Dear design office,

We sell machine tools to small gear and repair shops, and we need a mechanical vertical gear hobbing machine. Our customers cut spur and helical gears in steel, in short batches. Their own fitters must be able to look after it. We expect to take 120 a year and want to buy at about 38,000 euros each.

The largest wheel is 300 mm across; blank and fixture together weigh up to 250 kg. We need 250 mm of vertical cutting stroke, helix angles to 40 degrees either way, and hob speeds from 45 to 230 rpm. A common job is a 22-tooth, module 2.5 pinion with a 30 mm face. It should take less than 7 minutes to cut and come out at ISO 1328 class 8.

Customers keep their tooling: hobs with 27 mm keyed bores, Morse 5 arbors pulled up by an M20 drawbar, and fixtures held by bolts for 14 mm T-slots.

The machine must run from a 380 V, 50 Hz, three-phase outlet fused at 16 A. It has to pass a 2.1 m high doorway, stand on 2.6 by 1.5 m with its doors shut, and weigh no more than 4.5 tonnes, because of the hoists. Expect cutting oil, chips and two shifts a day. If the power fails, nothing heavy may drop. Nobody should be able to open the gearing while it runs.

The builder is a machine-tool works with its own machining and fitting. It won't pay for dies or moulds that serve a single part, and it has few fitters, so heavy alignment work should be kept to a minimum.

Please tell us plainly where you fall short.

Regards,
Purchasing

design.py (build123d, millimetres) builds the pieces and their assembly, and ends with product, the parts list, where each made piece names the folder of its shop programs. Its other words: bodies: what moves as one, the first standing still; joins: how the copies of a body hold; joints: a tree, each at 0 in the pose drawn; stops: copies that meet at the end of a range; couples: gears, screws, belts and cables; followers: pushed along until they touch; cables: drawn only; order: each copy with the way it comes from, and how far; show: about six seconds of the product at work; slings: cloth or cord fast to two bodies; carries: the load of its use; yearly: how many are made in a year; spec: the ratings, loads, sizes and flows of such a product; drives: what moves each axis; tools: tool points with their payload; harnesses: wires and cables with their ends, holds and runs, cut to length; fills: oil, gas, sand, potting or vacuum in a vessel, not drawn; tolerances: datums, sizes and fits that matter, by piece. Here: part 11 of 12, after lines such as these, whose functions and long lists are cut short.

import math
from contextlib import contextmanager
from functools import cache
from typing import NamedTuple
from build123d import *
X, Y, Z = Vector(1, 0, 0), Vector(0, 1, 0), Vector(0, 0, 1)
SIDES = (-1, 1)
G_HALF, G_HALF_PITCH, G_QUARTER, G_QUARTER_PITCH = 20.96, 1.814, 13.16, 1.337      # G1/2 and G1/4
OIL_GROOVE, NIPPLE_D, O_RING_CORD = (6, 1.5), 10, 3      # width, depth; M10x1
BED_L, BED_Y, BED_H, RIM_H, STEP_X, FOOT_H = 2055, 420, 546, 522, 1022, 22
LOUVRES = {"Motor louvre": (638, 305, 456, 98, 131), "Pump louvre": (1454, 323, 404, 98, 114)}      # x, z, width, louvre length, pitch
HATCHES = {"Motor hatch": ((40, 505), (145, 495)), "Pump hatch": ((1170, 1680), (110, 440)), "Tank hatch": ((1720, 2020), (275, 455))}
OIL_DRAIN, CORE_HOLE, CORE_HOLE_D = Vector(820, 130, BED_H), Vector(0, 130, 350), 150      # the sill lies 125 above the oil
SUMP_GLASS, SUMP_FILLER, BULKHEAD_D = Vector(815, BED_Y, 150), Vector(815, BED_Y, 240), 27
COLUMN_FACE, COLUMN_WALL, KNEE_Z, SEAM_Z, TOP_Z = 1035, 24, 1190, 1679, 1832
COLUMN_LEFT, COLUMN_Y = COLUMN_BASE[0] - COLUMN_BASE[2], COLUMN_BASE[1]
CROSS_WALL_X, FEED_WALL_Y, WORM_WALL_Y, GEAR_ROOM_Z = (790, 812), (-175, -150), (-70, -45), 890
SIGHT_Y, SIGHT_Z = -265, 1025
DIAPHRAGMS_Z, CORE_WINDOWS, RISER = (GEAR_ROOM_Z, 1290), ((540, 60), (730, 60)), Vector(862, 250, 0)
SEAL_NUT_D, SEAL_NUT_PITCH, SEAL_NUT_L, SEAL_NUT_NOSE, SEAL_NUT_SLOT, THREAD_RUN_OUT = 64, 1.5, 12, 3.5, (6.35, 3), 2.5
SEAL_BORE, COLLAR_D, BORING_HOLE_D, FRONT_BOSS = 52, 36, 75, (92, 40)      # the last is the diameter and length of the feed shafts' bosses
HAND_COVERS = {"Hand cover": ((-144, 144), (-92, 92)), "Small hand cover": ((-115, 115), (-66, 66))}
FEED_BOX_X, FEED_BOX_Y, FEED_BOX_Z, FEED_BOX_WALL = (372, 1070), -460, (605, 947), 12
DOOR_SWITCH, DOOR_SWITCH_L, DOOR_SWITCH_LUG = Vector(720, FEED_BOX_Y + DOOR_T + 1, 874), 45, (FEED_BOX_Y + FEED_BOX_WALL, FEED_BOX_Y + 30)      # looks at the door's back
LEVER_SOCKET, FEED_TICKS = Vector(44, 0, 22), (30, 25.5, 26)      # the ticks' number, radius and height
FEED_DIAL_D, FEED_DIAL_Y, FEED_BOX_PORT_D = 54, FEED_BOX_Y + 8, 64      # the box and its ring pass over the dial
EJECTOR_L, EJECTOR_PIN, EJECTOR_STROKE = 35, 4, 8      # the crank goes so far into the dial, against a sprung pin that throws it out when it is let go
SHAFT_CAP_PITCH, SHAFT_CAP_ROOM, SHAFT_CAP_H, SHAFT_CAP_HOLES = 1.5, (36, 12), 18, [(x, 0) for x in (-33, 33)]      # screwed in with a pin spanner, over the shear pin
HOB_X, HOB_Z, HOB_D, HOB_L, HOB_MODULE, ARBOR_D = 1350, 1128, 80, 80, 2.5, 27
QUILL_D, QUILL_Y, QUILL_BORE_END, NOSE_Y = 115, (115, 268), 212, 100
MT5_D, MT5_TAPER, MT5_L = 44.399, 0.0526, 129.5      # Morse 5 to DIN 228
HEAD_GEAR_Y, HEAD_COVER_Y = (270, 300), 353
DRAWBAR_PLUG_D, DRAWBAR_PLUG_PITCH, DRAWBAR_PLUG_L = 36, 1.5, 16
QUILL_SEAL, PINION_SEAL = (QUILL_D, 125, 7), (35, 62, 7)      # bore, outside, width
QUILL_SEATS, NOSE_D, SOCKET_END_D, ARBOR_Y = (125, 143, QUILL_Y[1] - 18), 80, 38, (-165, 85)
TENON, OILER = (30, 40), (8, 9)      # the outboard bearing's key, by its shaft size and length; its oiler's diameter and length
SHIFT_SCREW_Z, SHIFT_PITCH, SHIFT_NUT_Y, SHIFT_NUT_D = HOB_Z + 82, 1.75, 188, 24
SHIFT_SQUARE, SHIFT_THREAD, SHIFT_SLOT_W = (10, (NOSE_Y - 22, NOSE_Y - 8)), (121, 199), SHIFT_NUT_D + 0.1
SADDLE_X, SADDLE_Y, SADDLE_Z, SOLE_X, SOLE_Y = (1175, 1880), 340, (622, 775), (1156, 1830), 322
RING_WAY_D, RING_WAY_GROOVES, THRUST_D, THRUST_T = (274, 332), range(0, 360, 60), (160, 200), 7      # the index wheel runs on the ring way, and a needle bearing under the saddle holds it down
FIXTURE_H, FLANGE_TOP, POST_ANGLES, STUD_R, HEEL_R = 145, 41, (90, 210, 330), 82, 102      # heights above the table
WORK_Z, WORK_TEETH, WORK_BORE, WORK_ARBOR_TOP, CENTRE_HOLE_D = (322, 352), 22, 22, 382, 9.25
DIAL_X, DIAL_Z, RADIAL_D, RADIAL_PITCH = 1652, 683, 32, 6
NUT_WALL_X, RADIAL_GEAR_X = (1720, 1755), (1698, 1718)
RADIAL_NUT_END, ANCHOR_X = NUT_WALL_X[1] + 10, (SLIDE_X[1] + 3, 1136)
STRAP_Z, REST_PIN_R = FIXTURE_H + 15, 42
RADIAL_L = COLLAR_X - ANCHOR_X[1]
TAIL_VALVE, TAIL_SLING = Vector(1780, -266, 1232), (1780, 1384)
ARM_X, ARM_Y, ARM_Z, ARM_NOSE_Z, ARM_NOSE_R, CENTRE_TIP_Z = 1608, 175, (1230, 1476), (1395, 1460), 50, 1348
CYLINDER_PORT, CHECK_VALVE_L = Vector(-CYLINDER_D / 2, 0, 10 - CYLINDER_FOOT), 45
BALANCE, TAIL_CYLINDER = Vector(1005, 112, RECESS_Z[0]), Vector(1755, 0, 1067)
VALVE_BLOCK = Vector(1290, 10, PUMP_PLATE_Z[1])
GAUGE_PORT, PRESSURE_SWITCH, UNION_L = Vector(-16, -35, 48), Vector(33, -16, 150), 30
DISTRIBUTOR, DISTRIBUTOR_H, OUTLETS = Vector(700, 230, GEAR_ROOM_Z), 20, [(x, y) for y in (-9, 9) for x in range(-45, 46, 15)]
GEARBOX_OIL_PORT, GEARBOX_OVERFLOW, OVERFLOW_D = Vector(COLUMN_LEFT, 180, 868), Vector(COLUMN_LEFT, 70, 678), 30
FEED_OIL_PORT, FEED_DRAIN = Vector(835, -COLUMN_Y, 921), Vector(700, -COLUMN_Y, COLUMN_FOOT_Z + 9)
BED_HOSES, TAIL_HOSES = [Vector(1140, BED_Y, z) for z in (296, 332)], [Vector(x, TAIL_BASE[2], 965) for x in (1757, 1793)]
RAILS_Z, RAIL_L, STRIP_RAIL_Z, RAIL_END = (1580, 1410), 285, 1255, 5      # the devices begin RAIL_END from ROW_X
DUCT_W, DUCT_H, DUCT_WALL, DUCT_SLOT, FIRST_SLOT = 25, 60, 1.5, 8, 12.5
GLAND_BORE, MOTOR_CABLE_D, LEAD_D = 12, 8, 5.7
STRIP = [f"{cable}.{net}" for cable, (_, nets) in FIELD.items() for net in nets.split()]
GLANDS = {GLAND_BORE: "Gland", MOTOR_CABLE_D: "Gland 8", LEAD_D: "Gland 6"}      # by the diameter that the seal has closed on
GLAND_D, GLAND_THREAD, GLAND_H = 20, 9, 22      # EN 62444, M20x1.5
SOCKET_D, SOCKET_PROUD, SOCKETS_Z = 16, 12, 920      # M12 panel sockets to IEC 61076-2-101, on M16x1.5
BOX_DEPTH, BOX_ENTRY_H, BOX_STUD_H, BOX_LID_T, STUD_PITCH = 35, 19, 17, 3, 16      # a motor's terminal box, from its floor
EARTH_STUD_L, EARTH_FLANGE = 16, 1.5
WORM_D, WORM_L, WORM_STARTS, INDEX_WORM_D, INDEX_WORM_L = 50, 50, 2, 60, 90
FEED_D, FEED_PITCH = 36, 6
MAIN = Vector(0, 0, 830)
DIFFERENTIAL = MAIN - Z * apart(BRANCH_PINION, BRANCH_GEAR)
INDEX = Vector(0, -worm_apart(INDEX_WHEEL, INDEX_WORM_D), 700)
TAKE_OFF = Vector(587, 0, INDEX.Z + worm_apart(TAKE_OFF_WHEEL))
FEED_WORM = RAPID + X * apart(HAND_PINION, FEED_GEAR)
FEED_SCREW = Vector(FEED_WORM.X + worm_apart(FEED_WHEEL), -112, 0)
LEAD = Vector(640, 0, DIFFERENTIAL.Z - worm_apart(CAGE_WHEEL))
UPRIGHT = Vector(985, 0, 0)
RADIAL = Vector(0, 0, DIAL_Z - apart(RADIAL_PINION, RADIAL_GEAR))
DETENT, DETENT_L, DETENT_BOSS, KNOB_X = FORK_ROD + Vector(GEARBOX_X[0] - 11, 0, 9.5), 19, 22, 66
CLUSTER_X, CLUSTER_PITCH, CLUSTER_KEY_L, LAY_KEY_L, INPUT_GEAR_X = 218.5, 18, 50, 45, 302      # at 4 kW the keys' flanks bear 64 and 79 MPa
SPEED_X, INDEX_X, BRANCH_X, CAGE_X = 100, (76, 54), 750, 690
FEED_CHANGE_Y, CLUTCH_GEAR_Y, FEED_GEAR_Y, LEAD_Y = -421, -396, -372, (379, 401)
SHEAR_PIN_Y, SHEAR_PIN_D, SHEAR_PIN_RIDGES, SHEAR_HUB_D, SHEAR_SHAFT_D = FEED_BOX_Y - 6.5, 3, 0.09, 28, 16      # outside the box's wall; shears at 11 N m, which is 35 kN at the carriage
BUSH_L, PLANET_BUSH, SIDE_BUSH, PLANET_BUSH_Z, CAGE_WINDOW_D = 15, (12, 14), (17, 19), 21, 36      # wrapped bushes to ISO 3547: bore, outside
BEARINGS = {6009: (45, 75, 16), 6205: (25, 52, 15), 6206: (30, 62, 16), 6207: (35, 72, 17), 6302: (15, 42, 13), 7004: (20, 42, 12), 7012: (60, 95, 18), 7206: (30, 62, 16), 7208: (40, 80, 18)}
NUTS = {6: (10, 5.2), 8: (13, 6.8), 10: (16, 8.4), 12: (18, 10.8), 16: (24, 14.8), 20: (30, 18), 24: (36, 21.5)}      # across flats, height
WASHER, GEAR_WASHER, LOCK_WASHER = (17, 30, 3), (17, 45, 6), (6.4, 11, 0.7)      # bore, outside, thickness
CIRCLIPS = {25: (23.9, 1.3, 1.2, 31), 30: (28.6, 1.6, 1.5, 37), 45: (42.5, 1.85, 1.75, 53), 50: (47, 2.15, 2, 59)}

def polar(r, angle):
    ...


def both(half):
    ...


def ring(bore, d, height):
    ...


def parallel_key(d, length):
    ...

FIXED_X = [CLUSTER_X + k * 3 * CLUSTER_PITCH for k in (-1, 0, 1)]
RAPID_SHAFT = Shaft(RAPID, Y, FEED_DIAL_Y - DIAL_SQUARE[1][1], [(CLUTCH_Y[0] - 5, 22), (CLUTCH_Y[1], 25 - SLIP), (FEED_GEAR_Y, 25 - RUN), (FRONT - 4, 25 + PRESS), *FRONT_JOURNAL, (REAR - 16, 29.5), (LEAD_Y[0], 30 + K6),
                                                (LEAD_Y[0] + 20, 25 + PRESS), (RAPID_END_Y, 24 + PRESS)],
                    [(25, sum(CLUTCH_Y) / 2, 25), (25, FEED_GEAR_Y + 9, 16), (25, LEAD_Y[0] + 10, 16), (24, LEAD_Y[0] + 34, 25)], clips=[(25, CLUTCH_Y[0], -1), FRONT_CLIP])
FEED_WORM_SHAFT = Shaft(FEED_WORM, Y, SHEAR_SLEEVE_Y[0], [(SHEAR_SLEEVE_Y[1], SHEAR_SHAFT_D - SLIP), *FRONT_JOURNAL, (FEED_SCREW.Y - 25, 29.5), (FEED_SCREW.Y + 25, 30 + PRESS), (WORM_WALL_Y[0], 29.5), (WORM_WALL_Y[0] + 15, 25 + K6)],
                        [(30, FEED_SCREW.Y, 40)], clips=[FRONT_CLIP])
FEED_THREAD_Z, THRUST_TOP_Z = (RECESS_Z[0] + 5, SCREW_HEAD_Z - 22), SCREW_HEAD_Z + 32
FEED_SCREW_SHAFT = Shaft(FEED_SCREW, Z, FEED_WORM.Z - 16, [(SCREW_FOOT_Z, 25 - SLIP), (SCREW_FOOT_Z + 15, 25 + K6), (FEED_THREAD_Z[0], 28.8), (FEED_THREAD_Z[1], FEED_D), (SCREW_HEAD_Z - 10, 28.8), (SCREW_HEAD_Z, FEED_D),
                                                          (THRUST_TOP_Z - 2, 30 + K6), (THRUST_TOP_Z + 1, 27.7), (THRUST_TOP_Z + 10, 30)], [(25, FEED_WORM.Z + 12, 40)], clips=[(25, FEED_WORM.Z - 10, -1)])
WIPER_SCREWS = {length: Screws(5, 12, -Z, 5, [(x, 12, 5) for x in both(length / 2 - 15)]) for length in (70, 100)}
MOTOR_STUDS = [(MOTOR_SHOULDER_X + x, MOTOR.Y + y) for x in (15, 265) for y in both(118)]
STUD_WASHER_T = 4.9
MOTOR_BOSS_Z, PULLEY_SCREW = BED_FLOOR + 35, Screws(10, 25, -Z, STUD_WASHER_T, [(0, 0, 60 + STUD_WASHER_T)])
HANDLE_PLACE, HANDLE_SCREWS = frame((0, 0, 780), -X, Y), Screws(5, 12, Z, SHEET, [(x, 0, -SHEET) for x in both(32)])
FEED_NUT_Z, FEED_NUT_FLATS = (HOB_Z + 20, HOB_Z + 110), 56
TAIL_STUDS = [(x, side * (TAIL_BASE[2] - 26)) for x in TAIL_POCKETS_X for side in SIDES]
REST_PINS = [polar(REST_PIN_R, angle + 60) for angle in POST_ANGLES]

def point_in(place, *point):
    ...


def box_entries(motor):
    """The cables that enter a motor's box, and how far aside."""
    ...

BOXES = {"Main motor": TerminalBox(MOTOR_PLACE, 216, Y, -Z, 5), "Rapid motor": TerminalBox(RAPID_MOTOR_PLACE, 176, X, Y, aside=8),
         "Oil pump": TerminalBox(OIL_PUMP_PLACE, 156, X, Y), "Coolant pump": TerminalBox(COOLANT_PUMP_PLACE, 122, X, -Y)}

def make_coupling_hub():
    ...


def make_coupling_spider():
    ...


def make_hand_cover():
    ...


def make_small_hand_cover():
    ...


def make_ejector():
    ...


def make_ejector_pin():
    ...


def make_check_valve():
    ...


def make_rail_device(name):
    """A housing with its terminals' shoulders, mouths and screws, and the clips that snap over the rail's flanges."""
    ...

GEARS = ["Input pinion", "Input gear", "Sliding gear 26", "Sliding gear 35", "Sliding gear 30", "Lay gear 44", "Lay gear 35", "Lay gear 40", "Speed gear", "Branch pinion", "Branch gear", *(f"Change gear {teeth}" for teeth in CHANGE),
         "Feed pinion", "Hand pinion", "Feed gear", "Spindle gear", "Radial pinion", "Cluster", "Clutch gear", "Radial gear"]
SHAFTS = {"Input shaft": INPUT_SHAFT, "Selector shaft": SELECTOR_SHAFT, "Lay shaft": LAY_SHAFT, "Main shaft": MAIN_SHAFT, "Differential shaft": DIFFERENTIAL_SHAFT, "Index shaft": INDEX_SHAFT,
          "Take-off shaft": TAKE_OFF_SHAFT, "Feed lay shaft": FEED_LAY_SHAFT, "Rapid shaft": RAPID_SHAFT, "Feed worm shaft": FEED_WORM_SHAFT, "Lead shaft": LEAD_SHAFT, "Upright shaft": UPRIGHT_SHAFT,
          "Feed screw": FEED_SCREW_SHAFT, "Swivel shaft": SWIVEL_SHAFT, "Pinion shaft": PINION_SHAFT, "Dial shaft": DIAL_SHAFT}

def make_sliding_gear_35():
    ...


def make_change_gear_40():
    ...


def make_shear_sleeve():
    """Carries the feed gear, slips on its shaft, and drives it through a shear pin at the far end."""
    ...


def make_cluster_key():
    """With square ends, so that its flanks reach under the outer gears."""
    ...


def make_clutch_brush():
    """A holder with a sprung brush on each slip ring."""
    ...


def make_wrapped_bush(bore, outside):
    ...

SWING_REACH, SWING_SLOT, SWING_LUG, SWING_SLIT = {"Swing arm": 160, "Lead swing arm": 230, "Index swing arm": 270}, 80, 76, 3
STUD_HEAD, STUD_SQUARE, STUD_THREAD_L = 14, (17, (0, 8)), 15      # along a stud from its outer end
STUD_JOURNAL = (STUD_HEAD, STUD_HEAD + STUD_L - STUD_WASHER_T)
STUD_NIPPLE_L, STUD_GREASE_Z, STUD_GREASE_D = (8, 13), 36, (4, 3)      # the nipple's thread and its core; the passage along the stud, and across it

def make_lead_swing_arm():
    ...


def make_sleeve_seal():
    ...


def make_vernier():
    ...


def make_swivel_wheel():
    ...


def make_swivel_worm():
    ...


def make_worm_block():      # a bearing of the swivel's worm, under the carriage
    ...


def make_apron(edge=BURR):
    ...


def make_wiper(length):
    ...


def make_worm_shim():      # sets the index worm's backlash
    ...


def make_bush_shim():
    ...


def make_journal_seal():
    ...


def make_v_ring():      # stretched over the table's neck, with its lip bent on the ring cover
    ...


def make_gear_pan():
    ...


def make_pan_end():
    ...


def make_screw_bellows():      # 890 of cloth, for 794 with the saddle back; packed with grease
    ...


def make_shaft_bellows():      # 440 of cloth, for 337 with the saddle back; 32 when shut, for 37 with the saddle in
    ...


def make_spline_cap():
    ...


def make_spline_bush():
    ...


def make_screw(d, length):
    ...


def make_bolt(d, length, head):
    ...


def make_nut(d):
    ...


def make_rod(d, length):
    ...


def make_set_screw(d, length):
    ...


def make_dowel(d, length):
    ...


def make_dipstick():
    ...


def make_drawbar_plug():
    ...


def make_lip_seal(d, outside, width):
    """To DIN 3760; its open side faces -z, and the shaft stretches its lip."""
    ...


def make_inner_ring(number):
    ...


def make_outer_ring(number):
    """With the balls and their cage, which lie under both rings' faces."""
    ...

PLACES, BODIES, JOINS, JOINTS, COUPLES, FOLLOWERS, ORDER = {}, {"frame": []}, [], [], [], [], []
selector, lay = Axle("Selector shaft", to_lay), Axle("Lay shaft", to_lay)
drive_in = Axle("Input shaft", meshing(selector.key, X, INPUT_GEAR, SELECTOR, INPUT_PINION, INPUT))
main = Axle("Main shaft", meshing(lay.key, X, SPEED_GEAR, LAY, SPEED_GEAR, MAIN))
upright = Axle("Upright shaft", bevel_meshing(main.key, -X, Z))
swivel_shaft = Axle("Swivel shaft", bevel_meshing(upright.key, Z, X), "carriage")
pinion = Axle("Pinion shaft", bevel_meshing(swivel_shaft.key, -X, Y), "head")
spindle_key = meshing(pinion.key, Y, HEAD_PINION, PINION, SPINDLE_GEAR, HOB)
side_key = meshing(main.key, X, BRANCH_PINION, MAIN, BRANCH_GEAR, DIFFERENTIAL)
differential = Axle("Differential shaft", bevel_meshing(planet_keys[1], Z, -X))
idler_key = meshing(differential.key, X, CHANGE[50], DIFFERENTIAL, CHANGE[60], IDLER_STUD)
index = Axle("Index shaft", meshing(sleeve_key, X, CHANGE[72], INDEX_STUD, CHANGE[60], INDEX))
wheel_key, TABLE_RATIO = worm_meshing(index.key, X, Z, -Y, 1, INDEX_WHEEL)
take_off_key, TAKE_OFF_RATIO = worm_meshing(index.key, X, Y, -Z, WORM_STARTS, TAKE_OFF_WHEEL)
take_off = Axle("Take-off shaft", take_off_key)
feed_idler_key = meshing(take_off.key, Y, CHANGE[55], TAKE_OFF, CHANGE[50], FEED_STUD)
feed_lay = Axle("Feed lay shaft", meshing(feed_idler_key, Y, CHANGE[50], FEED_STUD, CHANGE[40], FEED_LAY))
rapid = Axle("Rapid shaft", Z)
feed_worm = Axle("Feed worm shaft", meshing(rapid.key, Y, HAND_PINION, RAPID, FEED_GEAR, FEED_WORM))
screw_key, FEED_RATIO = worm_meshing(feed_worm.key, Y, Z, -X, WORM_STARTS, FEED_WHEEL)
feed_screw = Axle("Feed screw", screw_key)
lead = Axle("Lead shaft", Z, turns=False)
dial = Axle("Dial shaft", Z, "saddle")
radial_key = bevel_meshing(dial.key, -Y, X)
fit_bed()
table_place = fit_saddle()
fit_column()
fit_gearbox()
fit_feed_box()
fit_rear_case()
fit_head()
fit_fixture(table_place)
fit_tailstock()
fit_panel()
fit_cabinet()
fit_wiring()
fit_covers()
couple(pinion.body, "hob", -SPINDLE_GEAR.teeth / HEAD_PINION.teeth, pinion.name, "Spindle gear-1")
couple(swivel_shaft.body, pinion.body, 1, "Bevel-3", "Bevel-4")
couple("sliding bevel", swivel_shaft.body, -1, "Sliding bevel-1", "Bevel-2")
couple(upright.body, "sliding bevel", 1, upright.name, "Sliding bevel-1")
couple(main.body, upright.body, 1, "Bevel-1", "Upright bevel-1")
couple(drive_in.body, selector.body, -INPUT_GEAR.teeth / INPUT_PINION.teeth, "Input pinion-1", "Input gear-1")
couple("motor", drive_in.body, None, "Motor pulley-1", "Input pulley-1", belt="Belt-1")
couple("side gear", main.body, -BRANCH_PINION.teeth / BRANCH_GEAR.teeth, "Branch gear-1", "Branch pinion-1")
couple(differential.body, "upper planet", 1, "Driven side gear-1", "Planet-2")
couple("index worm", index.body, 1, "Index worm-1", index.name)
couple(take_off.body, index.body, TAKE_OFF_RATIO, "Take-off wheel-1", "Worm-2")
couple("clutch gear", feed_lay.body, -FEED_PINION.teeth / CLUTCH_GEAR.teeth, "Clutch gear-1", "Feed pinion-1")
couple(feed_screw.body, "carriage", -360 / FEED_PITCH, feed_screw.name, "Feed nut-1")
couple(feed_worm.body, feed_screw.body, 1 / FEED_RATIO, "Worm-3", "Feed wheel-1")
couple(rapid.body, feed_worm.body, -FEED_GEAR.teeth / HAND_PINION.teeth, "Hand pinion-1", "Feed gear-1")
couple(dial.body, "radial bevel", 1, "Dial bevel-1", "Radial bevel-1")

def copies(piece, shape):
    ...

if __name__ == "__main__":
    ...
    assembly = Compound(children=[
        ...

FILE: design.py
        *copies("Key 5x5x16", parallel_key(17, 16)),  # Key 5x5x16
        *copies("Key 6x6x32", parallel_key(22, 32)),  # Key 6x6x32
        *copies("Key 7x7x63", parallel_key(ARBOR_D, 63)),  # Key 7x7x63
        *copies("Key 8x7x16", parallel_key(30, 16)),  # Key 8x7x16
        *copies("Key 8x7x25", parallel_key(30, 25)),  # Key 8x7x25
        *copies("Key 8x7x40", parallel_key(30, 40)),  # Key 8x7x40
        *copies("Key 10x8x20", parallel_key(38, 20)),  # Key 10x8x20
        *copies("Key 10x8x45", parallel_key(38, LAY_KEY_L)),  # Key 10x8x45
        *copies("Key 14x9x20", parallel_key(50, 20)),  # Key 14x9x20
        *copies("Key 16x10x28", parallel_key(58, 28)),  # Key 16x10x28
        *copies("Lip seal 30x52x7", make_lip_seal(30, 52, 7)),  # Lip seal 30x52x7
        *copies("Lip seal 30x55x7", make_lip_seal(30, 55, 7)),  # Lip seal 30x55x7
        *copies("Lip seal 36x52x7", make_lip_seal(36, 52, 7)),  # Lip seal 36x52x7
        *copies("Lip seal 80x95x8", make_lip_seal(80, 95, 8)),  # Lip seal 80x95x8
        *copies("Nut M12", make_nut(12)),  # Nut M12
        *copies("Nut M6", make_nut(6)),  # Nut M6
        *copies("Nut M8", make_nut(8)),  # Nut M8
        *copies("Nut M10", make_nut(10)),  # Nut M10
        *copies("Nut M16", make_nut(16)),  # Nut M16
        *copies("Self-locking nut M16", make_nut(16)),  # Self-locking nut M16
        *copies("Nut M20", make_nut(20)),  # Nut M20
        *copies("Nut M24", make_nut(24)),  # Nut M24
        *copies("Screw M4x10, thread lock", make_screw(4, 10)),  # Screw M4x10, thread lock
        *copies("Screw M4x25", make_screw(4, 25)),  # Screw M4x25
        *copies("Screw M5x12, thread lock", make_screw(5, 12)),  # Screw M5x12, thread lock
        *copies("Screw M5x16", make_screw(5, 16)),  # Screw M5x16
        *copies("Screw M6x12, thread lock", make_screw(6, 12)),  # Screw M6x12, thread lock
        *copies("Screw M6x16, thread lock", make_screw(6, 16)),  # Screw M6x16, thread lock
        *copies("Screw M6x25", make_screw(6, 25)),  # Screw M6x25
        *copies("Screw M8x16, thread lock", make_screw(8, 16)),  # Screw M8x16, thread lock
        *copies("Screw M8x20, thread lock", make_screw(8, 20)),  # Screw M8x20, thread lock
        *copies("Screw M8x25", make_screw(8, 25)),  # Screw M8x25
        *copies("Screw M8x180", make_screw(8, 180)),  # Screw M8x180
        *copies("Screw M10x25, thread lock", make_screw(10, 25)),  # Screw M10x25, thread lock
        *copies("Screw M10x30", make_screw(10, 30)),  # Screw M10x30
        *copies("Screw M10x40", make_screw(10, 40)),  # Screw M10x40
        *copies("Screw M10x120", make_screw(10, 120)),  # Screw M10x120
        *copies("Screw M12x45", make_screw(12, 45)),  # Screw M12x45
        *copies("Screw M12x100", make_screw(12, 100)),  # Screw M12x100
        *copies("Screw M12x220", make_screw(12, 220)),  # Screw M12x220
        *copies("Screw M20x70", make_screw(20, 70)),  # Screw M20x70
        *copies("Screw M20x120", make_screw(20, 120)),  # Screw M20x120
        *copies("Bolt M6x16", make_bolt(6, 16, 4)),  # Bolt M6x16
        *copies("Bolt M8x16", make_bolt(8, 16, 5.3)),  # Bolt M8x16
        *copies("Bolt M10x30", make_bolt(10, 30, 6.4)),  # Bolt M10x30
        *copies("Set screw M6x8, thread lock", make_set_screw(6, 8)),  # Set screw M6x8, thread lock
        *copies("Set screw M8x30", make_set_screw(8, 30)),  # Set screw M8x30
        *copies("Set screw M10x60", make_set_screw(10, 60)),  # Set screw M10x60
        *copies("Set screw M12x12, thread lock", make_set_screw(12, 12)),  # Set screw M12x12, thread lock
        *copies("Stud M12x170", make_rod(12, 170)),  # Stud M12x170
        *copies("Stud M16x130", make_rod(16, 130)),  # Stud M16x130
        *copies("Stud M16x150", make_rod(16, 150)),  # Stud M16x150
        *copies("Washer M16", ring(*WASHER)),  # Washer M16
        *copies("Gear washer", ring(*GEAR_WASHER)),  # Gear washer
        *copies("Lock washer", ring(*LOCK_WASHER)),  # Lock washer
        *copies("Wiper 70", make_wiper(70)),  # Wiper 70
        *copies("Wiper 100", make_wiper(100)),  # Wiper 100
        *copies("Coupling hub", make_coupling_hub()),  # Coupling hub
        *copies("Coupling spider", make_coupling_spider()),  # Coupling spider
        *copies("Check valve", make_check_valve()),  # Check valve
        *copies("Change gear 40", make_change_gear_40()),  # Change gear 40
        *copies("Clutch brush", make_clutch_brush()),  # Clutch brush
        *copies("Lead swing arm", make_lead_swing_arm()),  # Lead swing arm
        *copies("Vernier", make_vernier()),  # Vernier
        *copies("Swivel wheel", make_swivel_wheel()),  # Swivel wheel
        *copies("Swivel worm", make_swivel_worm()),  # Swivel worm
        *copies("Worm block", make_worm_block()),  # Worm block
        *copies("Apron", make_apron()),  # Apron
        *copies("Worm shim", make_worm_shim()),  # Worm shim
        *copies("Journal seal", make_journal_seal()),  # Journal seal
        *copies("V-ring", make_v_ring()),  # V-ring
        *copies("Gear pan", make_gear_pan()),  # Gear pan
        *copies("Pan end", make_pan_end()),  # Pan end
        *copies("Screw bellows", make_screw_bellows()),  # Screw bellows
        *copies("Spline cap", make_spline_cap()),  # Spline cap
        *copies("Spline bush", make_spline_bush()),  # Spline bush
        *copies("Planet bush", make_wrapped_bush(*PLANET_BUSH)),  # Planet bush
        *copies("Side gear bush", make_wrapped_bush(*SIDE_BUSH)),  # Side gear bush
        *copies("Thrust bearing", ring(*THRUST_D, THRUST_T)),  # Thrust bearing
        *copies("Shaft bellows", make_shaft_bellows()),  # Shaft bellows
        *copies("Sleeve seal", make_sleeve_seal()),  # Sleeve seal
        *copies("Quill seal", make_lip_seal(*QUILL_SEAL)),  # Quill seal
        *copies("Lip seal 35x62x7", make_lip_seal(*PINION_SEAL)),  # Lip seal 35x62x7
        *copies("Drawbar plug", make_drawbar_plug()),  # Drawbar plug
        *copies("Dipstick", make_dipstick()),  # Dipstick
        *copies("Ejector", make_ejector()),  # Ejector
        *copies("Ejector pin", make_ejector_pin()),  # Ejector pin
        *copies("Shear sleeve", make_shear_sleeve()),  # Shear sleeve
        *copies("Hand cover", make_hand_cover()),  # Hand cover
        *copies("Small hand cover", make_small_hand_cover()),  # Small hand cover
        *copies("Bush shim", make_bush_shim()),  # Bush shim
        *copies("Sliding gear 35", make_sliding_gear_35()),  # Sliding gear 35
        *copies("Cluster key", make_cluster_key()),  # Cluster key
        *copies("Shear pin", make_dowel(SHEAR_PIN_D + SHEAR_PIN_RIDGES, SHEAR_HUB_D)),  # Shear pin
        *copies("Ball oiler", make_dowel(*OILER)),  # Ball oiler
        *copies("Relay", make_rail_device("Relay")),  # Relay
        *copies("Clamp screw M12x30", make_screw(12, 30)),  # Clamp screw M12x30
        *copies("Bearing 6302 inner", make_inner_ring(6302)),  # Bearing 6302 inner
        *copies("Bearing 6302 outer", make_outer_ring(6302)),  # Bearing 6302 outer
    ])

WHITE, GREY, BLACK, BRIGHT, DARK = "#e3e1d9 paint", "#45464c paint", "black paint", "steel", "blackened steel"
IRON, DC01, C45, CASE, CRMO, BRONZE = "cast iron GJL-300", "steel DC01", "steel C45", "case-hardening steel 20MnCr5", "alloy steel 42CrMo4", "bronze CuSn12"

MADE = [
    (IRON, GREY, ["Bed"]),
    (IRON, WHITE, ["Column", "Hood", "Gearbox", "Feed box", "Feed door", "Rear case", "Carriage", "Head", "Head cover", "Outboard bearing", "Saddle", "Worm bracket", "Tail column", "Tail cap", "Arm", "Keeper", "Arm keeper", "Spline cap"]),
    (IRON, BRIGHT, ["Table", "Motor pulley", "Input pulley", "Swivel sleeve", "Cage", "Fork", *SWING_REACH, "Anchor", "Carriage gib", "Saddle gib", "Carriage keeper", "Worm block"]),
    (IRON, "#b5141c paint", ["Fixture"]),
    ("aluminium A356", WHITE, ["Panel housing"]),
    ("aluminium 6061-T6", WHITE, ["Window frame", "Door knob"]),
    (DC01, GREY, [*LOUVRES, *HATCHES]),
    (DC01, "#77767a paint", ["End cover"]),
    (DC01, WHITE, ["Chip tray", "Sling cover", "Access cover", *HAND_COVERS, "Side cover", "Rear lid", "Guard", "Guard tray", "Guard frame", "Guard flank", "Panel", "Cable tongue", "Cabinet", "Cabinet roof", "Cabinet floor", "Cabinet door"]),
    (DC01, BLACK, ["Bellows tray", "Splash guard", "Apron", "Gear pan", "Pan end"]),
    (DC01, "zinc steel", ["Cabinet plate", "Gland plate"]),
    ("stainless steel 304", "stainless steel", ["Way cover", "Chip screen", "Swivel scale", "Vernier", "Worm shim", "Bush shim"]),
    ("mild steel S235", BRIGHT, ["Motor plate", "Pump plate", "Cabinet spacer", "Ring cover", "Gear spacer", "Idler spacer"]),
    ("mild steel S235", WHITE, ["Stop plate"]),
    ("mild steel S235", BLACK, ["Gauge foot", "Gauge post", "Gauge arm"]),
    (C45, BRIGHT, ["Way", "Dog rail", "Lever spindle", "Swivel worm", "Seal nut", "Worm cap", "Spindle spacer", "Feed dial", "Lever rod", "Lever cam", "Fork rod", "Gear stud", "Stud washer", "Shear sleeve", "Quill", "Shift screw", "Retainer", "Dial housing", "Radial stud", "Radial screw",
                   "Stop collar", "Heel post", "Rest pin"]),
    (C45, DARK, ["Dial ring", "Shaft cap", "Lever hub", "Radial dial", "Dog", "Strap", "Centre cap", "Inner spacer", "Outer spacer", "Work collar"]),
    (CRMO, BRIGHT, [*SHAFTS, *GEARS, "Spindle", "Work arbor", "Spline bush"]),
    (CRMO, DARK, ["Hob arbor"]),
    (CASE, BRIGHT, ["Worm", "Index worm", "Bevel", "Upright bevel", "Sliding bevel", "Driving side gear", "Driven side gear", "Planet", "Planet pin", "Dial bevel", "Radial bevel", "Centre"]),
    ("rubber NBR", "black rubber", ["Window gasket"]),
    (BRONZE, "bronze", ["Index wheel", "Take-off wheel", "Feed wheel", "Cage wheel", "Swivel wheel", "Feed nut", "Radial nut", "Shift nut", "Table bush", "Outboard bush", "Gear sleeve", "Clutch bush"]),
]


def thread(d, pitch, z0, z1, male=False, x=0, y=0):
    return {"male": male, "d": d, "pitch": pitch, "from": [x, y, z0], "to": [x, y, z1]}


def across(d, pitch, start, end):
    return {"male": False, "d": d, "pitch": pitch, "from": list(start), "to": list(end)}


THREADS = {
    "Feed screw": [thread(FEED_D, FEED_PITCH, *(z - FEED_SCREW_SHAFT.start for z in FEED_THREAD_Z), True),      # Tr36x6
                   thread(30, 1.5, *(THRUST_TOP_Z + z - FEED_SCREW_SHAFT.start for z in (1, 10)), True)],
    "Feed nut": [thread(FEED_D, FEED_PITCH, -12, FEED_NUT_Z[1] - FEED_NUT_Z[0])],
    "Radial screw": [thread(24, 3, -40, -5, True), thread(RADIAL_D, RADIAL_PITCH, 0, RADIAL_L, True), thread(20, 2.5, RADIAL_L + 4, RADIAL_L + 20, True)],      # Tr32x6
    "Radial nut": [thread(RADIAL_D, RADIAL_PITCH, -12, RADIAL_NUT_END - RADIAL_GEAR_X[0]), thread(50, 1.5, -12, -2, True)],
    "Stop collar": [thread(20, 2.5, 0, 18)],
    "Anchor": [across(24, 3, RADIAL + X * ANCHOR_X[1], RADIAL + X * ANCHOR_X[0])],
    "Shift screw": [thread(12, SHIFT_PITCH, *SHIFT_THREAD, True)],
    "Shift nut": [across(12, SHIFT_PITCH, *((0, y, SHIFT_SCREW_Z - HOB_Z) for y in both(SHIFT_NUT_D / 2)))],
    "Lever rod": [thread(10, 1.5, 0, 16, True), thread(10, 1.5, 84, 100, True)],
    "Lever hub": [across(10, 1.5, LEVER_SOCKET, LEVER_SOCKET - X * 19)],
    "Seal nut": [thread(SEAL_NUT_D, SEAL_NUT_PITCH, SEAL_NUT_NOSE, SEAL_NUT_L, True)],
    "Column": [across(SEAL_NUT_D, SEAL_NUT_PITCH, *((place * Location(Z * z)).position for z in (THREAD_RUN_OUT, SEAL_NUT_L))) for place in PLACES["Seal nut"]],
    "Heel post": [thread(12, 1.75, -18, -3.2, True)],
    "Fixture": [thread(12, 1.75, FLANGE_TOP - 23, FLANGE_TOP, False, *polar(r, a)) for a in POST_ANGLES for r in (STUD_R, HEEL_R)],
    "Saddle": [thread(16, 2, SADDLE_Z[1] - 28, SADDLE_Z[1], False, *p) for p in TAIL_STUDS],
    "Bed": [thread(16, 2, MOTOR_BOSS_Z - 32, MOTOR_BOSS_Z, False, *p) for p in MOTOR_STUDS],
    "Rest pin": [thread(10, 1.5, -12, -2.7, True)],
    "Work arbor": [thread(20, 2.5, WORK_Z[1] + 8, WORK_ARBOR_TOP, True), *(thread(10, 1.5, FIXTURE_H, STRAP_Z, False, *p) for p in REST_PINS)],
    "Hob arbor": [thread(24, 3, ARBOR_Y[0] - 35, ARBOR_Y[0] - 3, True), thread(20, 2.5, NOSE_Y + MT5_L - 43, NOSE_Y + MT5_L)],
    "Spindle": [thread(50, 1.5, HEAD_GEAR_Y[1] + 2.5, HEAD_GEAR_Y[1] + 13, True)],
    "Centre": [thread(20, 1, *(ARM_NOSE_Z[1] - ARM_NOSE_Z[0] + z for z in (0, 7)), True)],
    "Fork rod": [thread(8, 1.25, KNOB_X - 12, KNOB_X - 2.5, True)],
    "Gear stud": [thread(10, 1.5, STUD_JOURNAL[1] + 2.7, STUD_JOURNAL[1] + STUD_WASHER_T + STUD_THREAD_L, True), thread(NIPPLE_D, 1, 0, STUD_NIPPLE_L[0])],
    "Shaft cap": [thread(FEED_BOX_PORT_D, SHAFT_CAP_PITCH, -11, -THREAD_RUN_OUT, True)],
    "Feed box": [across(FEED_BOX_PORT_D, SHAFT_CAP_PITCH, *(FEED_WORM_SHAFT.point(FEED_BOX_Y + y) for y in (THREAD_RUN_OUT, FEED_BOX_WALL))),
                 across(12, 1, *((DOOR_SWITCH.X, y, DOOR_SWITCH.Z) for y in DOOR_SWITCH_LUG))],
}
STEEL, PLASTIC, NBR, DEVICE_THREAD = "mild steel S235", "PA6", "rubber NBR", [thread(22, 1, -20, 0, True)]
LAMP = "machine lamp 24 V 40 W with friction joints, wired inside to an M12 connector"
CONTROL_DEVICE = "push button or selector switch 22 mm, with its contact blocks"


def bought(name, material=STEEL, finish=BRIGHT, grams=None, threads=None):
    return {"bought": name, "material": material, "finish": finish, **({"grams": grams} if grams else {}), **({"threads": threads} if threads else {})}


def box_threads(motor):
    box = BOXES[motor]
    return [across(GLAND_D, 1.5, *(point_in(box.floor, box.half - x, y, BOX_ENTRY_H) for x in (0, GLAND_THREAD))) for y in box_entries(motor).values()]


BOUGHT = {
    **{name: {"bought": standard + name.removeprefix(kind).partition(",")[0], "finish": DARK}
       for kind, standard in (("Screw ", "ISO4762 "), ("Bolt ", "ISO4017 "), ("Set screw ", "ISO4026 "), ("Nut ", "ISO4032 ")) for name in PLACES if name.startswith(kind)},
    "Self-locking nut M16": bought("self-locking nut ISO 7042 M16, all metal", finish=DARK, threads=[thread(16, 2, 0, NUTS[16][1])]),
    **{name: {"bought": "ROD " + name.split()[1], "finish": DARK} for name in PLACES if name.startswith("Stud M")},
    **{name: {"bought": "ISO2338 " + name.split()[1]} for name in PLACES if name.startswith("Dowel ")},
    **{name: bought("parallel key DIN 6885 A " + name.split()[1], C45) for name in PLACES if name.startswith("Key ")},
    **{f"Bearing {n} {ring}": {"bought": f"BEARING {n}"} if n < 7000 else bought(f"angular contact ball bearing {n}", "bearing steel 100Cr6") for n in BEARINGS for ring in ("inner", "outer")},
    "Washer M16": {"bought": "ISO7089 M16"},
    "Gear washer": bought("hardened washer DIN 6340 17 x 45 x 6", C45, DARK),
    "Lock washer": bought("serrated lock washer DIN 6798 A 6.4", "spring steel", "zinc steel"),
    "Wave washer": {"bought": "DIN137 M16"},
    "Knob washer": {"bought": "DIN137 M12"},
    **{f"Circlip {d}": {**bought(f"circlip DIN 471 {d} x {size[2]}", "spring steel", DARK), "flexible": True} for d, size in CIRCLIPS.items()},
    **{name: bought("radial shaft seal DIN 3760 A " + name.split()[2], NBR, "black rubber") for name in PLACES if name.startswith("Lip seal ")},
    **{f"Wiper {length}": bought(f"way wiper on a steel back, {length} long", NBR, "black rubber") for length in WIPER_SCREWS},
    "End cap": bought(f"sealing end cap {BORING_HOLE_D} x 8", NBR, "black rubber"),
    "Door seal": bought("self-adhesive sealing strip 9 x 3.2", "foam", "black rubber"),
    "Sleeve key": bought("thin parallel key DIN 6885-3 A 8x5x36", C45),
    "Sight glass": bought("oil sight glass G1/2", "brass CW617N", "brass", threads=[thread(G_HALF, G_HALF_PITCH, -10, 0, True)]),
    "Breather": bought("filler plug with breather G1/2", "brass CW617N", "brass", threads=[thread(G_HALF, G_HALF_PITCH, -10, 0, True)]),
    "Oil nipple": bought("lubricating nipple DIN 71412 M10x1", finish="zinc steel", threads=[thread(NIPPLE_D, 1, -6, 0, True)]),
    "Strainer": bought("suction strainer 125 um on a sealed bulkhead union M27x2", finish="zinc steel", threads=[thread(BULKHEAD_D, 2, -40, 0, True)]),
    "Bulkhead nut": bought("bulkhead nut M27x2", finish="zinc steel", threads=[thread(BULKHEAD_D, 2, 0, 10)]),
    "Ball plunger": bought("spring plunger with ball M10, 40 N", finish=DARK, threads=[thread(10, 1.5, 0, 19, True)]),
    "Detent ball": bought("spring plunger with ball M10, 40 N", "bearing steel 100Cr6"),
    "Ball knob": bought("ball knob DIN 319 25 M8", "bakelite", "black plastic", threads=[thread(8, 1.25, 0, 14)]),
    "Levelling screw": {"bought": "ISO4026 M20x60", "finish": DARK},
    "Locknut KM4": bought("locknut KM4, M20x1, set with thread lock", threads=[thread(20, 1, 0, 6)]),
    "Locknut KM6": bought("locknut KMK6 with locking insert and grub screw, M30x1.5", threads=[thread(30, 1.5, 0, 9)]),
    "Locknut KM10": bought("locknut KMK10 with locking insert and grub screw, M50x1.5", threads=[thread(50, 1.5, 0, 13)]),
    "T-nut 10": bought("T-nut DIN 508 M8x10", finish=DARK, threads=[thread(8, 1.25, -6, 6)]),
    "T-nut 12": bought("T-nut DIN 508 M10x12", finish=DARK, threads=[thread(10, 1.5, -7, 7)]),
    "T-nut 14": bought("T-nut DIN 508 M12x14", finish=DARK, threads=[thread(12, 1.75, -8, 8)]),
    "T-bolt": bought("T-slot bolt DIN 787 M16x18x67", finish=DARK, threads=[thread(16, 2, 30, 67, True)]),
    "Plug": bought("screw plug DIN 908 G1/2", finish=DARK, threads=[thread(G_HALF, G_HALF_PITCH, -12, 0, True)]),
    "Main motor": bought("three-phase motor IEC 112M B3, 4 kW, 380 V, 1440 rpm", "cast iron", "#4a5a66 paint", 44000, box_threads("Main motor")),
    "Main motor shaft": bought("three-phase motor IEC 112M B3, 4 kW, 380 V, 1440 rpm", C45, threads=[thread(10, 1.5, 38, 60)]),
    "Rapid motor": bought("three-phase brake motor IEC 90S B5, 1.1 kW, 380 V, 1400 rpm, brake 15 N m with its own coil 24 V 25 W and varistor", "cast iron", WHITE, 26000, box_threads("Rapid motor")),
    "Rapid motor shaft": bought("three-phase brake motor IEC 90S B5, 1.1 kW, 380 V, 1400 rpm, brake 15 N m with its own coil 24 V 25 W and varistor", C45),
    "Belt": bought("banded V-belt 3 x SPZ 1187", "rubber CR", "black rubber"),
    "Clutch": bought("electromagnetic multi-plate clutch with two slip rings, 24 V 20 W, 50 N m", grams=1400),
    "Clutch cup": bought("electromagnetic multi-plate clutch with two slip rings, 24 V 20 W, 50 N m", grams=600),
    "Cylinder": bought("hydraulic cylinder 40/22 x 300, 63 bar, flange mounted", finish=BLACK, grams=4800, threads=[across(G_QUARTER, G_QUARTER_PITCH, CYLINDER_PORT, CYLINDER_PORT + X * 13)]),
    "Piston rod": bought("hydraulic cylinder 40/22 x 300, 63 bar, flange mounted", C45, "chrome", 1500, [thread(12, 1.75, -25, 0)]),
    "Clutch brush": bought("holder with two sprung brushes for a clutch's slip rings, 24 V 2 A, with varistor and moulded lead", "bakelite", "black plastic", 40),
    "Coupling hub": bought("jaw coupling hub, size 24, bore 24 with keyway"),
    "Coupling spider": bought("jaw coupling spider, size 24, 92 Shore A, 35 N m", "rubber PU", "#d9a520 rubber"),
    "Shear pin": bought("grooved shear pin 3 x 28, to ISO 8740", "aluminium 3003-H14", "aluminium"),
    "Planet bush": bought("wrapped bronze bush ISO 3547 12x14x15 with oil pockets", "phosphor bronze", "bronze"),
    "Side gear bush": bought("wrapped bronze bush ISO 3547 17x19x15 with oil pockets", "phosphor bronze", "bronze"),
    "Thrust bearing": bought("needle thrust bearing AXK 160200 with two washers AS 160200, greased", "bearing steel 100Cr6", grams=350),
    "Journal seal": bought("O-ring 130 x 3", NBR, "black rubber"),
    "V-ring": bought("V-ring seal L 300", NBR, "black rubber"),
    "Ball oiler": bought("press-in ball oiler DIN 3410 F 8", "brass CW617N", "brass"),
    "Clamp screw M12x30": bought("socket clamp screw M12x30 with a brass tip", finish=DARK, threads=[thread(12, 1.75, -30, 0, True)]),
    "Check valve": bought("pilot-operated check valve G1/4, 63 bar", finish="zinc steel", grams=280, threads=[thread(G_QUARTER, G_QUARTER_PITCH, -11, 0, True)]),
    "Screw bellows": bought("round bellows of coated cloth, 34 x 57, 800 long when open", "fabric", "black rubber", 180),
    "Shaft bellows": bought("round bellows of coated cloth on wire rings, 44 x 88, 32 to 350 long, with steel flanges", "fabric", "black rubber", 260),
    "Cluster key": bought("parallel key DIN 6885 B 14x9x50", C45),
    "Sleeve seal": bought("O-ring 94.5 x 3", NBR, "black rubber"),
    "Quill seal": bought("metal-cased wiper seal 115 x 125 x 7", NBR, "black rubber"),
    "Drawbar plug": bought("screw plug DIN 908 M36x1.5 with sealing ring", finish=DARK, threads=[thread(DRAWBAR_PLUG_D, DRAWBAR_PLUG_PITCH, -DRAWBAR_PLUG_L, 0, True)]),
    "Dipstick": bought("sealed filler plug G1/2 with dipstick", finish=DARK, threads=[thread(G_HALF, G_HALF_PITCH, -12, 0, True)]),
    "Ejector": bought("long-stroke spring plunger M10x35, stroke 8, 12 to 22 N", finish=DARK, threads=[thread(10, 1.5, -EJECTOR_L, 0, True)]),
    "Ejector pin": bought("long-stroke spring plunger M10x35, stroke 8, 12 to 22 N", C45),
    "Hob": bought("gear hob module 2.5, 80 x 80, bore 27, one start, right hand", "high-speed steel M2", "brass"),
    "Bellows": bought("folded way cover of coated cloth", "fabric", "black rubber", 900),
    "Window": bought("sight pane 99 x 60 x 3", "glass", "#15120e plastic"),
    "Oil gauge": bought("oil flow sight window, oblong", "aluminium A380", WHITE),
    "Cock": bought("coolant cock G1/2, panel mounted", "brass CW617N", BLACK, 450, [thread(33, 2, -24, 0, True)]),
    "Cock knob": bought("coolant cock G1/2, panel mounted", "bakelite", "black plastic", 90),
    "Hand valve": bought("rotary hand valve 4/3 with detent, 63 bar, cartridge M42x2", finish=BLACK, grams=1100, threads=[thread(42, 2, -24, 0, True)]),
    "Valve spool": bought("rotary hand valve 4/3 with detent, 63 bar, cartridge M42x2", finish="chrome", grams=250, threads=[{"male": True, "d": 8, "pitch": 1.25, "from": [56, 0, 33], "to": [68, 0, 33]}]),
    "Valve knob": bought("tapered knob M8", "bakelite", "black plastic", threads=[thread(8, 1.25, 0, 14)]),
    "Nozzle cock": bought("coolant nozzle with cock and hose tail", "brass CW617N", WHITE, 400, [thread(12, 1.75, -12, 0, True)]),
    "Nozzle riser": bought("coolant nozzle with cock and hose tail", finish=BLACK, grams=80),
    "Nozzle": bought("coolant nozzle with cock and hose tail", grams=50),
    "Lever knob": bought("oval knob M10", "bakelite", "black plastic", threads=[thread(10, 1.5, 0, 16)]),
    "Limit switch": bought("plunger limit switch 1 NO + 2 NC, 240 V 3 A, IP67, with moulded lead", PLASTIC, "black plastic", 110),
    "Switch plunger": bought("plunger limit switch 1 NO + 2 NC, 240 V 3 A, IP67, with moulded lead", "acetal (POM)", "white plastic", 3),
    "Lever switch": bought("miniature plunger switch, change-over, 240 V 3 A, IP67, with moulded lead", PLASTIC, "black plastic", 30),
    "Lever plunger": bought("miniature plunger switch, change-over, 240 V 3 A, IP67, with moulded lead", "acetal (POM)", "white plastic", 1),
    "Door switch": bought("inductive safety switch M12x1 x 45, 24 V, two-wire, with lock nut and moulded lead", "brass CW617N", "chrome", 30, [thread(12, 1, 0, DOOR_SWITCH_L, True)]),
    "Junction box": bought("junction box with lid, four terminals and two clamping cable seals, 240 V, IP65", PLASTIC, "black plastic", 70),
    "Guard handle": bought("pull handle, 64 centres, with brass inserts M5", PLASTIC, "light grey plastic", threads=[thread(5, 0.8, 0, 12, x=x) for x, _, _ in HANDLE_SCREWS.seats]),
    "Catch": bought("magnetic catch", PLASTIC, "black plastic", 30, [thread(5, 0.8, 0, 14)]),
    "Guard switch": bought("magnetic catch with guard switch, 24 V, two contacts, with moulded lead", PLASTIC, "black plastic", 40, [thread(5, 0.8, 0, 14)]),
    "Lift-off pin": bought("weld-on lift-off hinge 14 x 60, pin half", finish=WHITE),
    "Lift-off eye": bought("weld-on lift-off hinge 14 x 60, socket half", finish=WHITE),
    "Hinge pin": bought("weld-on hinge 14 x 60", finish=WHITE),
    "Hinge eye": bought("weld-on hinge 14 x 60", finish=WHITE),
    **{piece: bought(LAMP, "aluminium A380", finish, grams) for piece, finish, grams in (("Lamp base", "#6f6d68 paint", 300), ("Lamp joint", BLACK, 60), ("Lamp arm", "chrome", 250), ("Lamp wrist", BLACK, 60),
                                                                                         ("Lamp head", "#a9a9a6 paint", 250), ("Lamp shade", BLACK, 120))},
    **{f"{colour} lamp": bought(f"signal lamp 22 mm, 24 V, {colour.lower()}", "PC", shade + " plastic", 25, DEVICE_THREAD) for colour, shade in (("Red", "#c8101e"), ("Green", "#0d7a45"))},
    "Button bezel": bought(CONTROL_DEVICE, "zinc", "chrome", 45, DEVICE_THREAD),
    **{piece: bought(CONTROL_DEVICE, PLASTIC, shade + " plastic", 6) for piece, shade in (("Green button", "#14885a"), ("White button", "white"), ("Black button", "black"), ("Red button", "#96101e"), ("Selector", "black"))},
    "Stop button": bought("emergency stop button 22 mm, latching, 2 NC", PLASTIC, "#d3141c plastic", 51, DEVICE_THREAD),
    "Device nut": bought("ring nut M22x1", PLASTIC, "black plastic", threads=[thread(22, 1, 0, 6)]),
    "Work gear": {**bought("customer's pinion, module 2.5, 22 teeth", C45), "prop": True},
    "Oil pump": bought("gear pump 6 l/min, 25 bar, on its IEC 80 motor 0.75 kW, 380 V", "cast iron", "#4a5a66 paint", 19000,
                       [across(G_HALF, G_HALF_PITCH, (0, side * 36, 112), (0, side * 22, 112)) for side in SIDES] + box_threads("Oil pump")),
    "Coolant pump": bought("centrifugal coolant pump 25 l/min, 0.4 bar, 125 W, 380 V", "cast iron", "#4a5a66 paint", 8000, [across(G_HALF, G_HALF_PITCH, (80, 0, 35), (66, 0, 35)), *box_threads("Coolant pump")]),
    "Valve block": bought("manifold with filter 25 um, relief valve 25 bar, lubrication throttle and pressure switch 24 V, change-over, with M12 connector", grams=5000, threads=[across(G_QUARTER, G_QUARTER_PITCH, GAUGE_PORT, GAUGE_PORT + Y * 13)]),
    "Pressure gauge": bought("pressure gauge 63, 0 to 40 bar, G1/4 at the back", "stainless steel 304", "stainless steel", 200, [thread(G_QUARTER, G_QUARTER_PITCH, -11, 0, True)]),
    "Union": bought("straight hose union G1/2 with sealing edge", finish="zinc steel", threads=[thread(G_HALF, G_HALF_PITCH, -12, 0, True)]),
    "Oil distributor": bought("lubricating oil distributor with fourteen metering valves, for pipe 4", "brass CW617N", "brass", 950),
    "Oil window": bought("press-in oil flow indicator 32 x 18", PLASTIC, "black plastic"),
    "Earth stud": bought("earthing weld stud ISO 13918 PT M6x16", finish="copper", threads=[thread(6, 1, 1.5, EARTH_STUD_L, True)]),
    "Grommet": bought("cable grommet 6 x 10", "rubber NBR", "black rubber"),
    "Hose grommet": bought("hose grommet 14 x 18", NBR, "black rubber"),
    "Hose elbow": bought("barbed hose elbow 12 to 10, push-in, for a 14 grommet", "brass CW617N", "brass"),
    "Panel socket": bought("M12 panel socket, 4 poles, 4 A, M16x1.5, IP67, with moulded lead", "brass CW617N", "chrome", threads=[thread(SOCKET_D, 1.5, -GLAND_THREAD, 0, True)]),
    "Clip": bought("rubber-lined steel cable clip 6", NBR, "black rubber", 5),
    "Tie mount": bought("screw-on mount for a cable tie up to 7 wide", PLASTIC, "black plastic"),
    **{piece: bought("cable gland M20x1.5" + f", with a reducing seal for {d:.0f}" * (d < GLAND_BORE), PLASTIC, "light grey plastic", threads=[thread(GLAND_D, 1.5, -GLAND_THREAD, 0, True)]) for d, piece in GLANDS.items()},
    "Gland nut": bought("gland nut M20x1.5", PLASTIC, "light grey plastic", threads=[thread(GLAND_D, 1.5, 0, 6)]),
    "Rail": bought(f"DIN rail 35 x 7.5 x {RAIL_L}", finish="zinc steel"),
    "Duct": bought(f"slotted wiring duct {DUCT_W} x {DUCT_H}, cut to five lengths and butted", "PVC", "grey plastic"),
    "Duct lid": bought(f"snap-on lid for wiring duct {DUCT_W}, cut to five lengths and butted", "PVC", "grey plastic"),
    "Transformer": bought("control transformer 380 V to 24 V, 160 VA, with a bridge rectifier 4 A", finish=BLACK, grams=3000),
    "Isolator": bought("lockable main switch, 3 poles, 400 V 25 A", PLASTIC, "grey plastic", 220, [thread(22, 1, 0, 10, True)]),
    "Isolator handle": bought("lockable main switch, 3 poles, 400 V 25 A", PLASTIC, "red plastic", 50, [thread(22, 1, 0, 12)]),
    "Latch": bought("quarter-turn cabinet latch 22 mm", "zinc", "chrome", threads=DEVICE_THREAD),
    "Latch insert": bought("quarter-turn cabinet latch 22 mm", "zinc", "chrome", threads=[thread(6, 1, -24, -10)]),
    "Latch tongue": bought("cam 38 for a quarter-turn latch", finish="zinc steel"),
    **{piece: bought(name, PLASTIC, "light grey plastic", grams) for piece, name, grams in (
        ("Motor breaker", "motor circuit breaker with auxiliary contact and plug-in overload trip, 400 V, 0.3 to 12 A", 300), ("Control breaker", "miniature circuit breaker, 400 V 3 A, curve C", 110),
        ("Relay", "relay on its socket, two change-over contacts 8 A, coil 24 V", 70),
        ("Contactor", "contactor, 3 poles, 1 NO + 1 NC, 400 V 12 A, coil 24 V", 340), ("Safety relay", "safety relay 24 V for stop button, guard and door switch", 200),
        ("Terminal strip", f"terminal strip on its rail with end brackets, {len(STRIP)} ways for twin ferrules, 8 of them earth, 400 V 24 A", 750))},
}
pieces = {name: {"folder": name.lower().replace(" ", "_").replace("-", "_"), "material": material, "finish": finish, **({"threads": THREADS[name]} if name in THREADS else {})}
          for material, finish, names in MADE for name in names}


def line(d, finish, *stations):
    """A hose through stations (point, direction), or (point, direction, body) where it moves."""
    return {"d": d, "finish": finish, "through": [[body[0] if body else "frame", list(Vector(point)), list(Vector(way).normalized())] for point, way, *body in stations]}


HOSE = "#26262a rubber"


def up_the_column(k, across=20):
    """From the pumps' room through the sump and its drain into the column's gear room."""
    aside = Y * 24 * (k - 1)
    return (CORE_HOLE + X * 1060 + aside, -X), (CORE_HOLE + X * 960 + aside, -X), (OIL_DRAIN + aside + Vector(across, 0, -40), Z), (OIL_DRAIN + aside + Vector(across, 0, 10), Z)


def union_tip(port):
    return (port * Location(Z * UNION_L)).position

def oil_pipes():
    """From the distributor to the three worms, the branch gears, the main bevels and the head of the upright shaft, down whose splines the oil runs to the carriage;
    to the differential's cage and its sleeve, the gearbox's three pairs, the sight window, the feed box, and the head of the feed screw, down which the oil runs to its nut."""
    under, (wx, wy) = BED_H + 15, CORE_WINDOWS[1]
    ways = [[((600, 200, 700), -Z), ((590, 60, under + 10), -Y), ((TAKE_OFF.X - 40, sum(FEED_WALL_Y) / 2, under), -Y), (INDEX + Vector(TAKE_OFF.X - 10, 0, -WORM_D / 2 - 5), Z)],
            [((675, 90, 700), (-0.2, -1, -0.6)), (LEAD + Vector(0, 22, WORM_D / 2 + 4), -Y)],
            [((wx - 20, wy + 40, GEAR_ROOM_Z - 35), -Y), *(((wx - 20, wy - 10, z), Z) for z in (GEAR_ROOM_Z + 10, DIAPHRAGMS_Z[1], SEAM_Z)), ((900, 10, SEAM_Z + 60), X), (UPRIGHT + Z * (SEAM_Z + 12), -Z)],
            [((745, 120, 790), -Y), (DIFFERENTIAL + Vector(BRANCH_X + 11, 29, 54.5), -Y)],
            [((735, 200, 640), -Z), ((sum(CROSS_WALL_X) / 2, 200, under), X), ((900, 60, 640), (0.3, -1, 0.3)), ((925, sum(WORM_WALL_Y) / 2, 655), -Y), (FEED_WORM + Vector(0, FEED_SCREW.Y, -WORM_D / 2 - 5), Z)],
            [((750, 215, 640), -Z), ((sum(CROSS_WALL_X) / 2, 215, under), X), ((930, 70, 760), Z), (UPRIGHT + Vector(-28.5, 33, MAIN.Z + 35), (0.3, -1, 0))],
            [((775, 130, 770), (0.2, -1, -0.3)), (DIFFERENTIAL + Vector(CROSS_WALL_X[0] - 5, 14, 12), (0, -1, -0.5))],
            *([((600, 235 - 8 * k, 810), -X), (port + X * 60, -X), (port - X * 10, -X), ((x, port.Y - 6, port.Z - 16), (-0.3, -0.3, -1))]
              for k, x in enumerate(FIXED_X) for port in [GEARBOX_OIL_PORT + Vector(0, *polar(3, 120 * k))]),
            [((660, 190, 790), (-1, -1, 0)), *(((CORE_WINDOWS[0][0], CORE_WINDOWS[0][1], z), Z) for z in (GEAR_ROOM_Z - 20, GEAR_ROOM_Z + 30)), ((420, SIGHT_Y + 40, SIGHT_Z + 30), (-1, -1, 0)),
             ((COLUMN_LEFT + 10, SIGHT_Y, SIGHT_Z + 15), (-1, 0, -1))],
            [((705, 150, 770), (-0.1, -1, -0.4)), (DIFFERENTIAL + Vector(CAGE_X, 58, 6), -Y)],
            [((wx, wy + 50, GEAR_ROOM_Z - 35), -Y), *(((wx, wy - 40, z), Z) for z in (GEAR_ROOM_Z + 10, DIAPHRAGMS_Z[1], SEAM_Z)), ((900, FEED_SCREW.Y, SEAM_Z + 85), X), (FEED_SCREW + Vector(-20, 0, SEAM_Z + 46), -Z)],
            [((wx + 15, wy + 50, GEAR_ROOM_Z - 35), -Y), ((wx + 15, wy, GEAR_ROOM_Z + 10), Z), ((790, -150, 945), (0.3, -1, 0)), (FEED_OIL_PORT + Y * 40, -Y), (FEED_OIL_PORT - Y * 10, -Y),
             (RAPID_SHAFT.point(CLUTCH_GEAR_Y + 18) + Z * 100, -Z)]]
    return [line(4, "copper", (DISTRIBUTOR + Vector(x, y, -42), -Z), *way) for (x, y), way in zip(OUTLETS, ways)]


def to_tail_valve(k):
    start, end = BED_HOSES[k], TAIL_HOSES[k]
    return ((VALVE_BLOCK + Vector(-50, 15 - 30 * k, 60), -X), ((start.X, 200, start.Z - 20), Y), (start - Y * 30, Y), (start + Y * 30, Y), ((1500, 560 + 20 * k, 260), X), ((end.X, 480, 760), Z, "saddle"),
            (end + Y * 30, -Y, "saddle"), (end - Y * 60, -Y, "saddle"), ((1815 + 15 * k, 20, end.Z), -Y, "saddle"), (TAIL_CYLINDER + Vector(14 - 28 * k, -134, -12), Z, "saddle"), (TAIL_VALVE + Vector(12 - 24 * k, 60, 0), -Y, "saddle"))
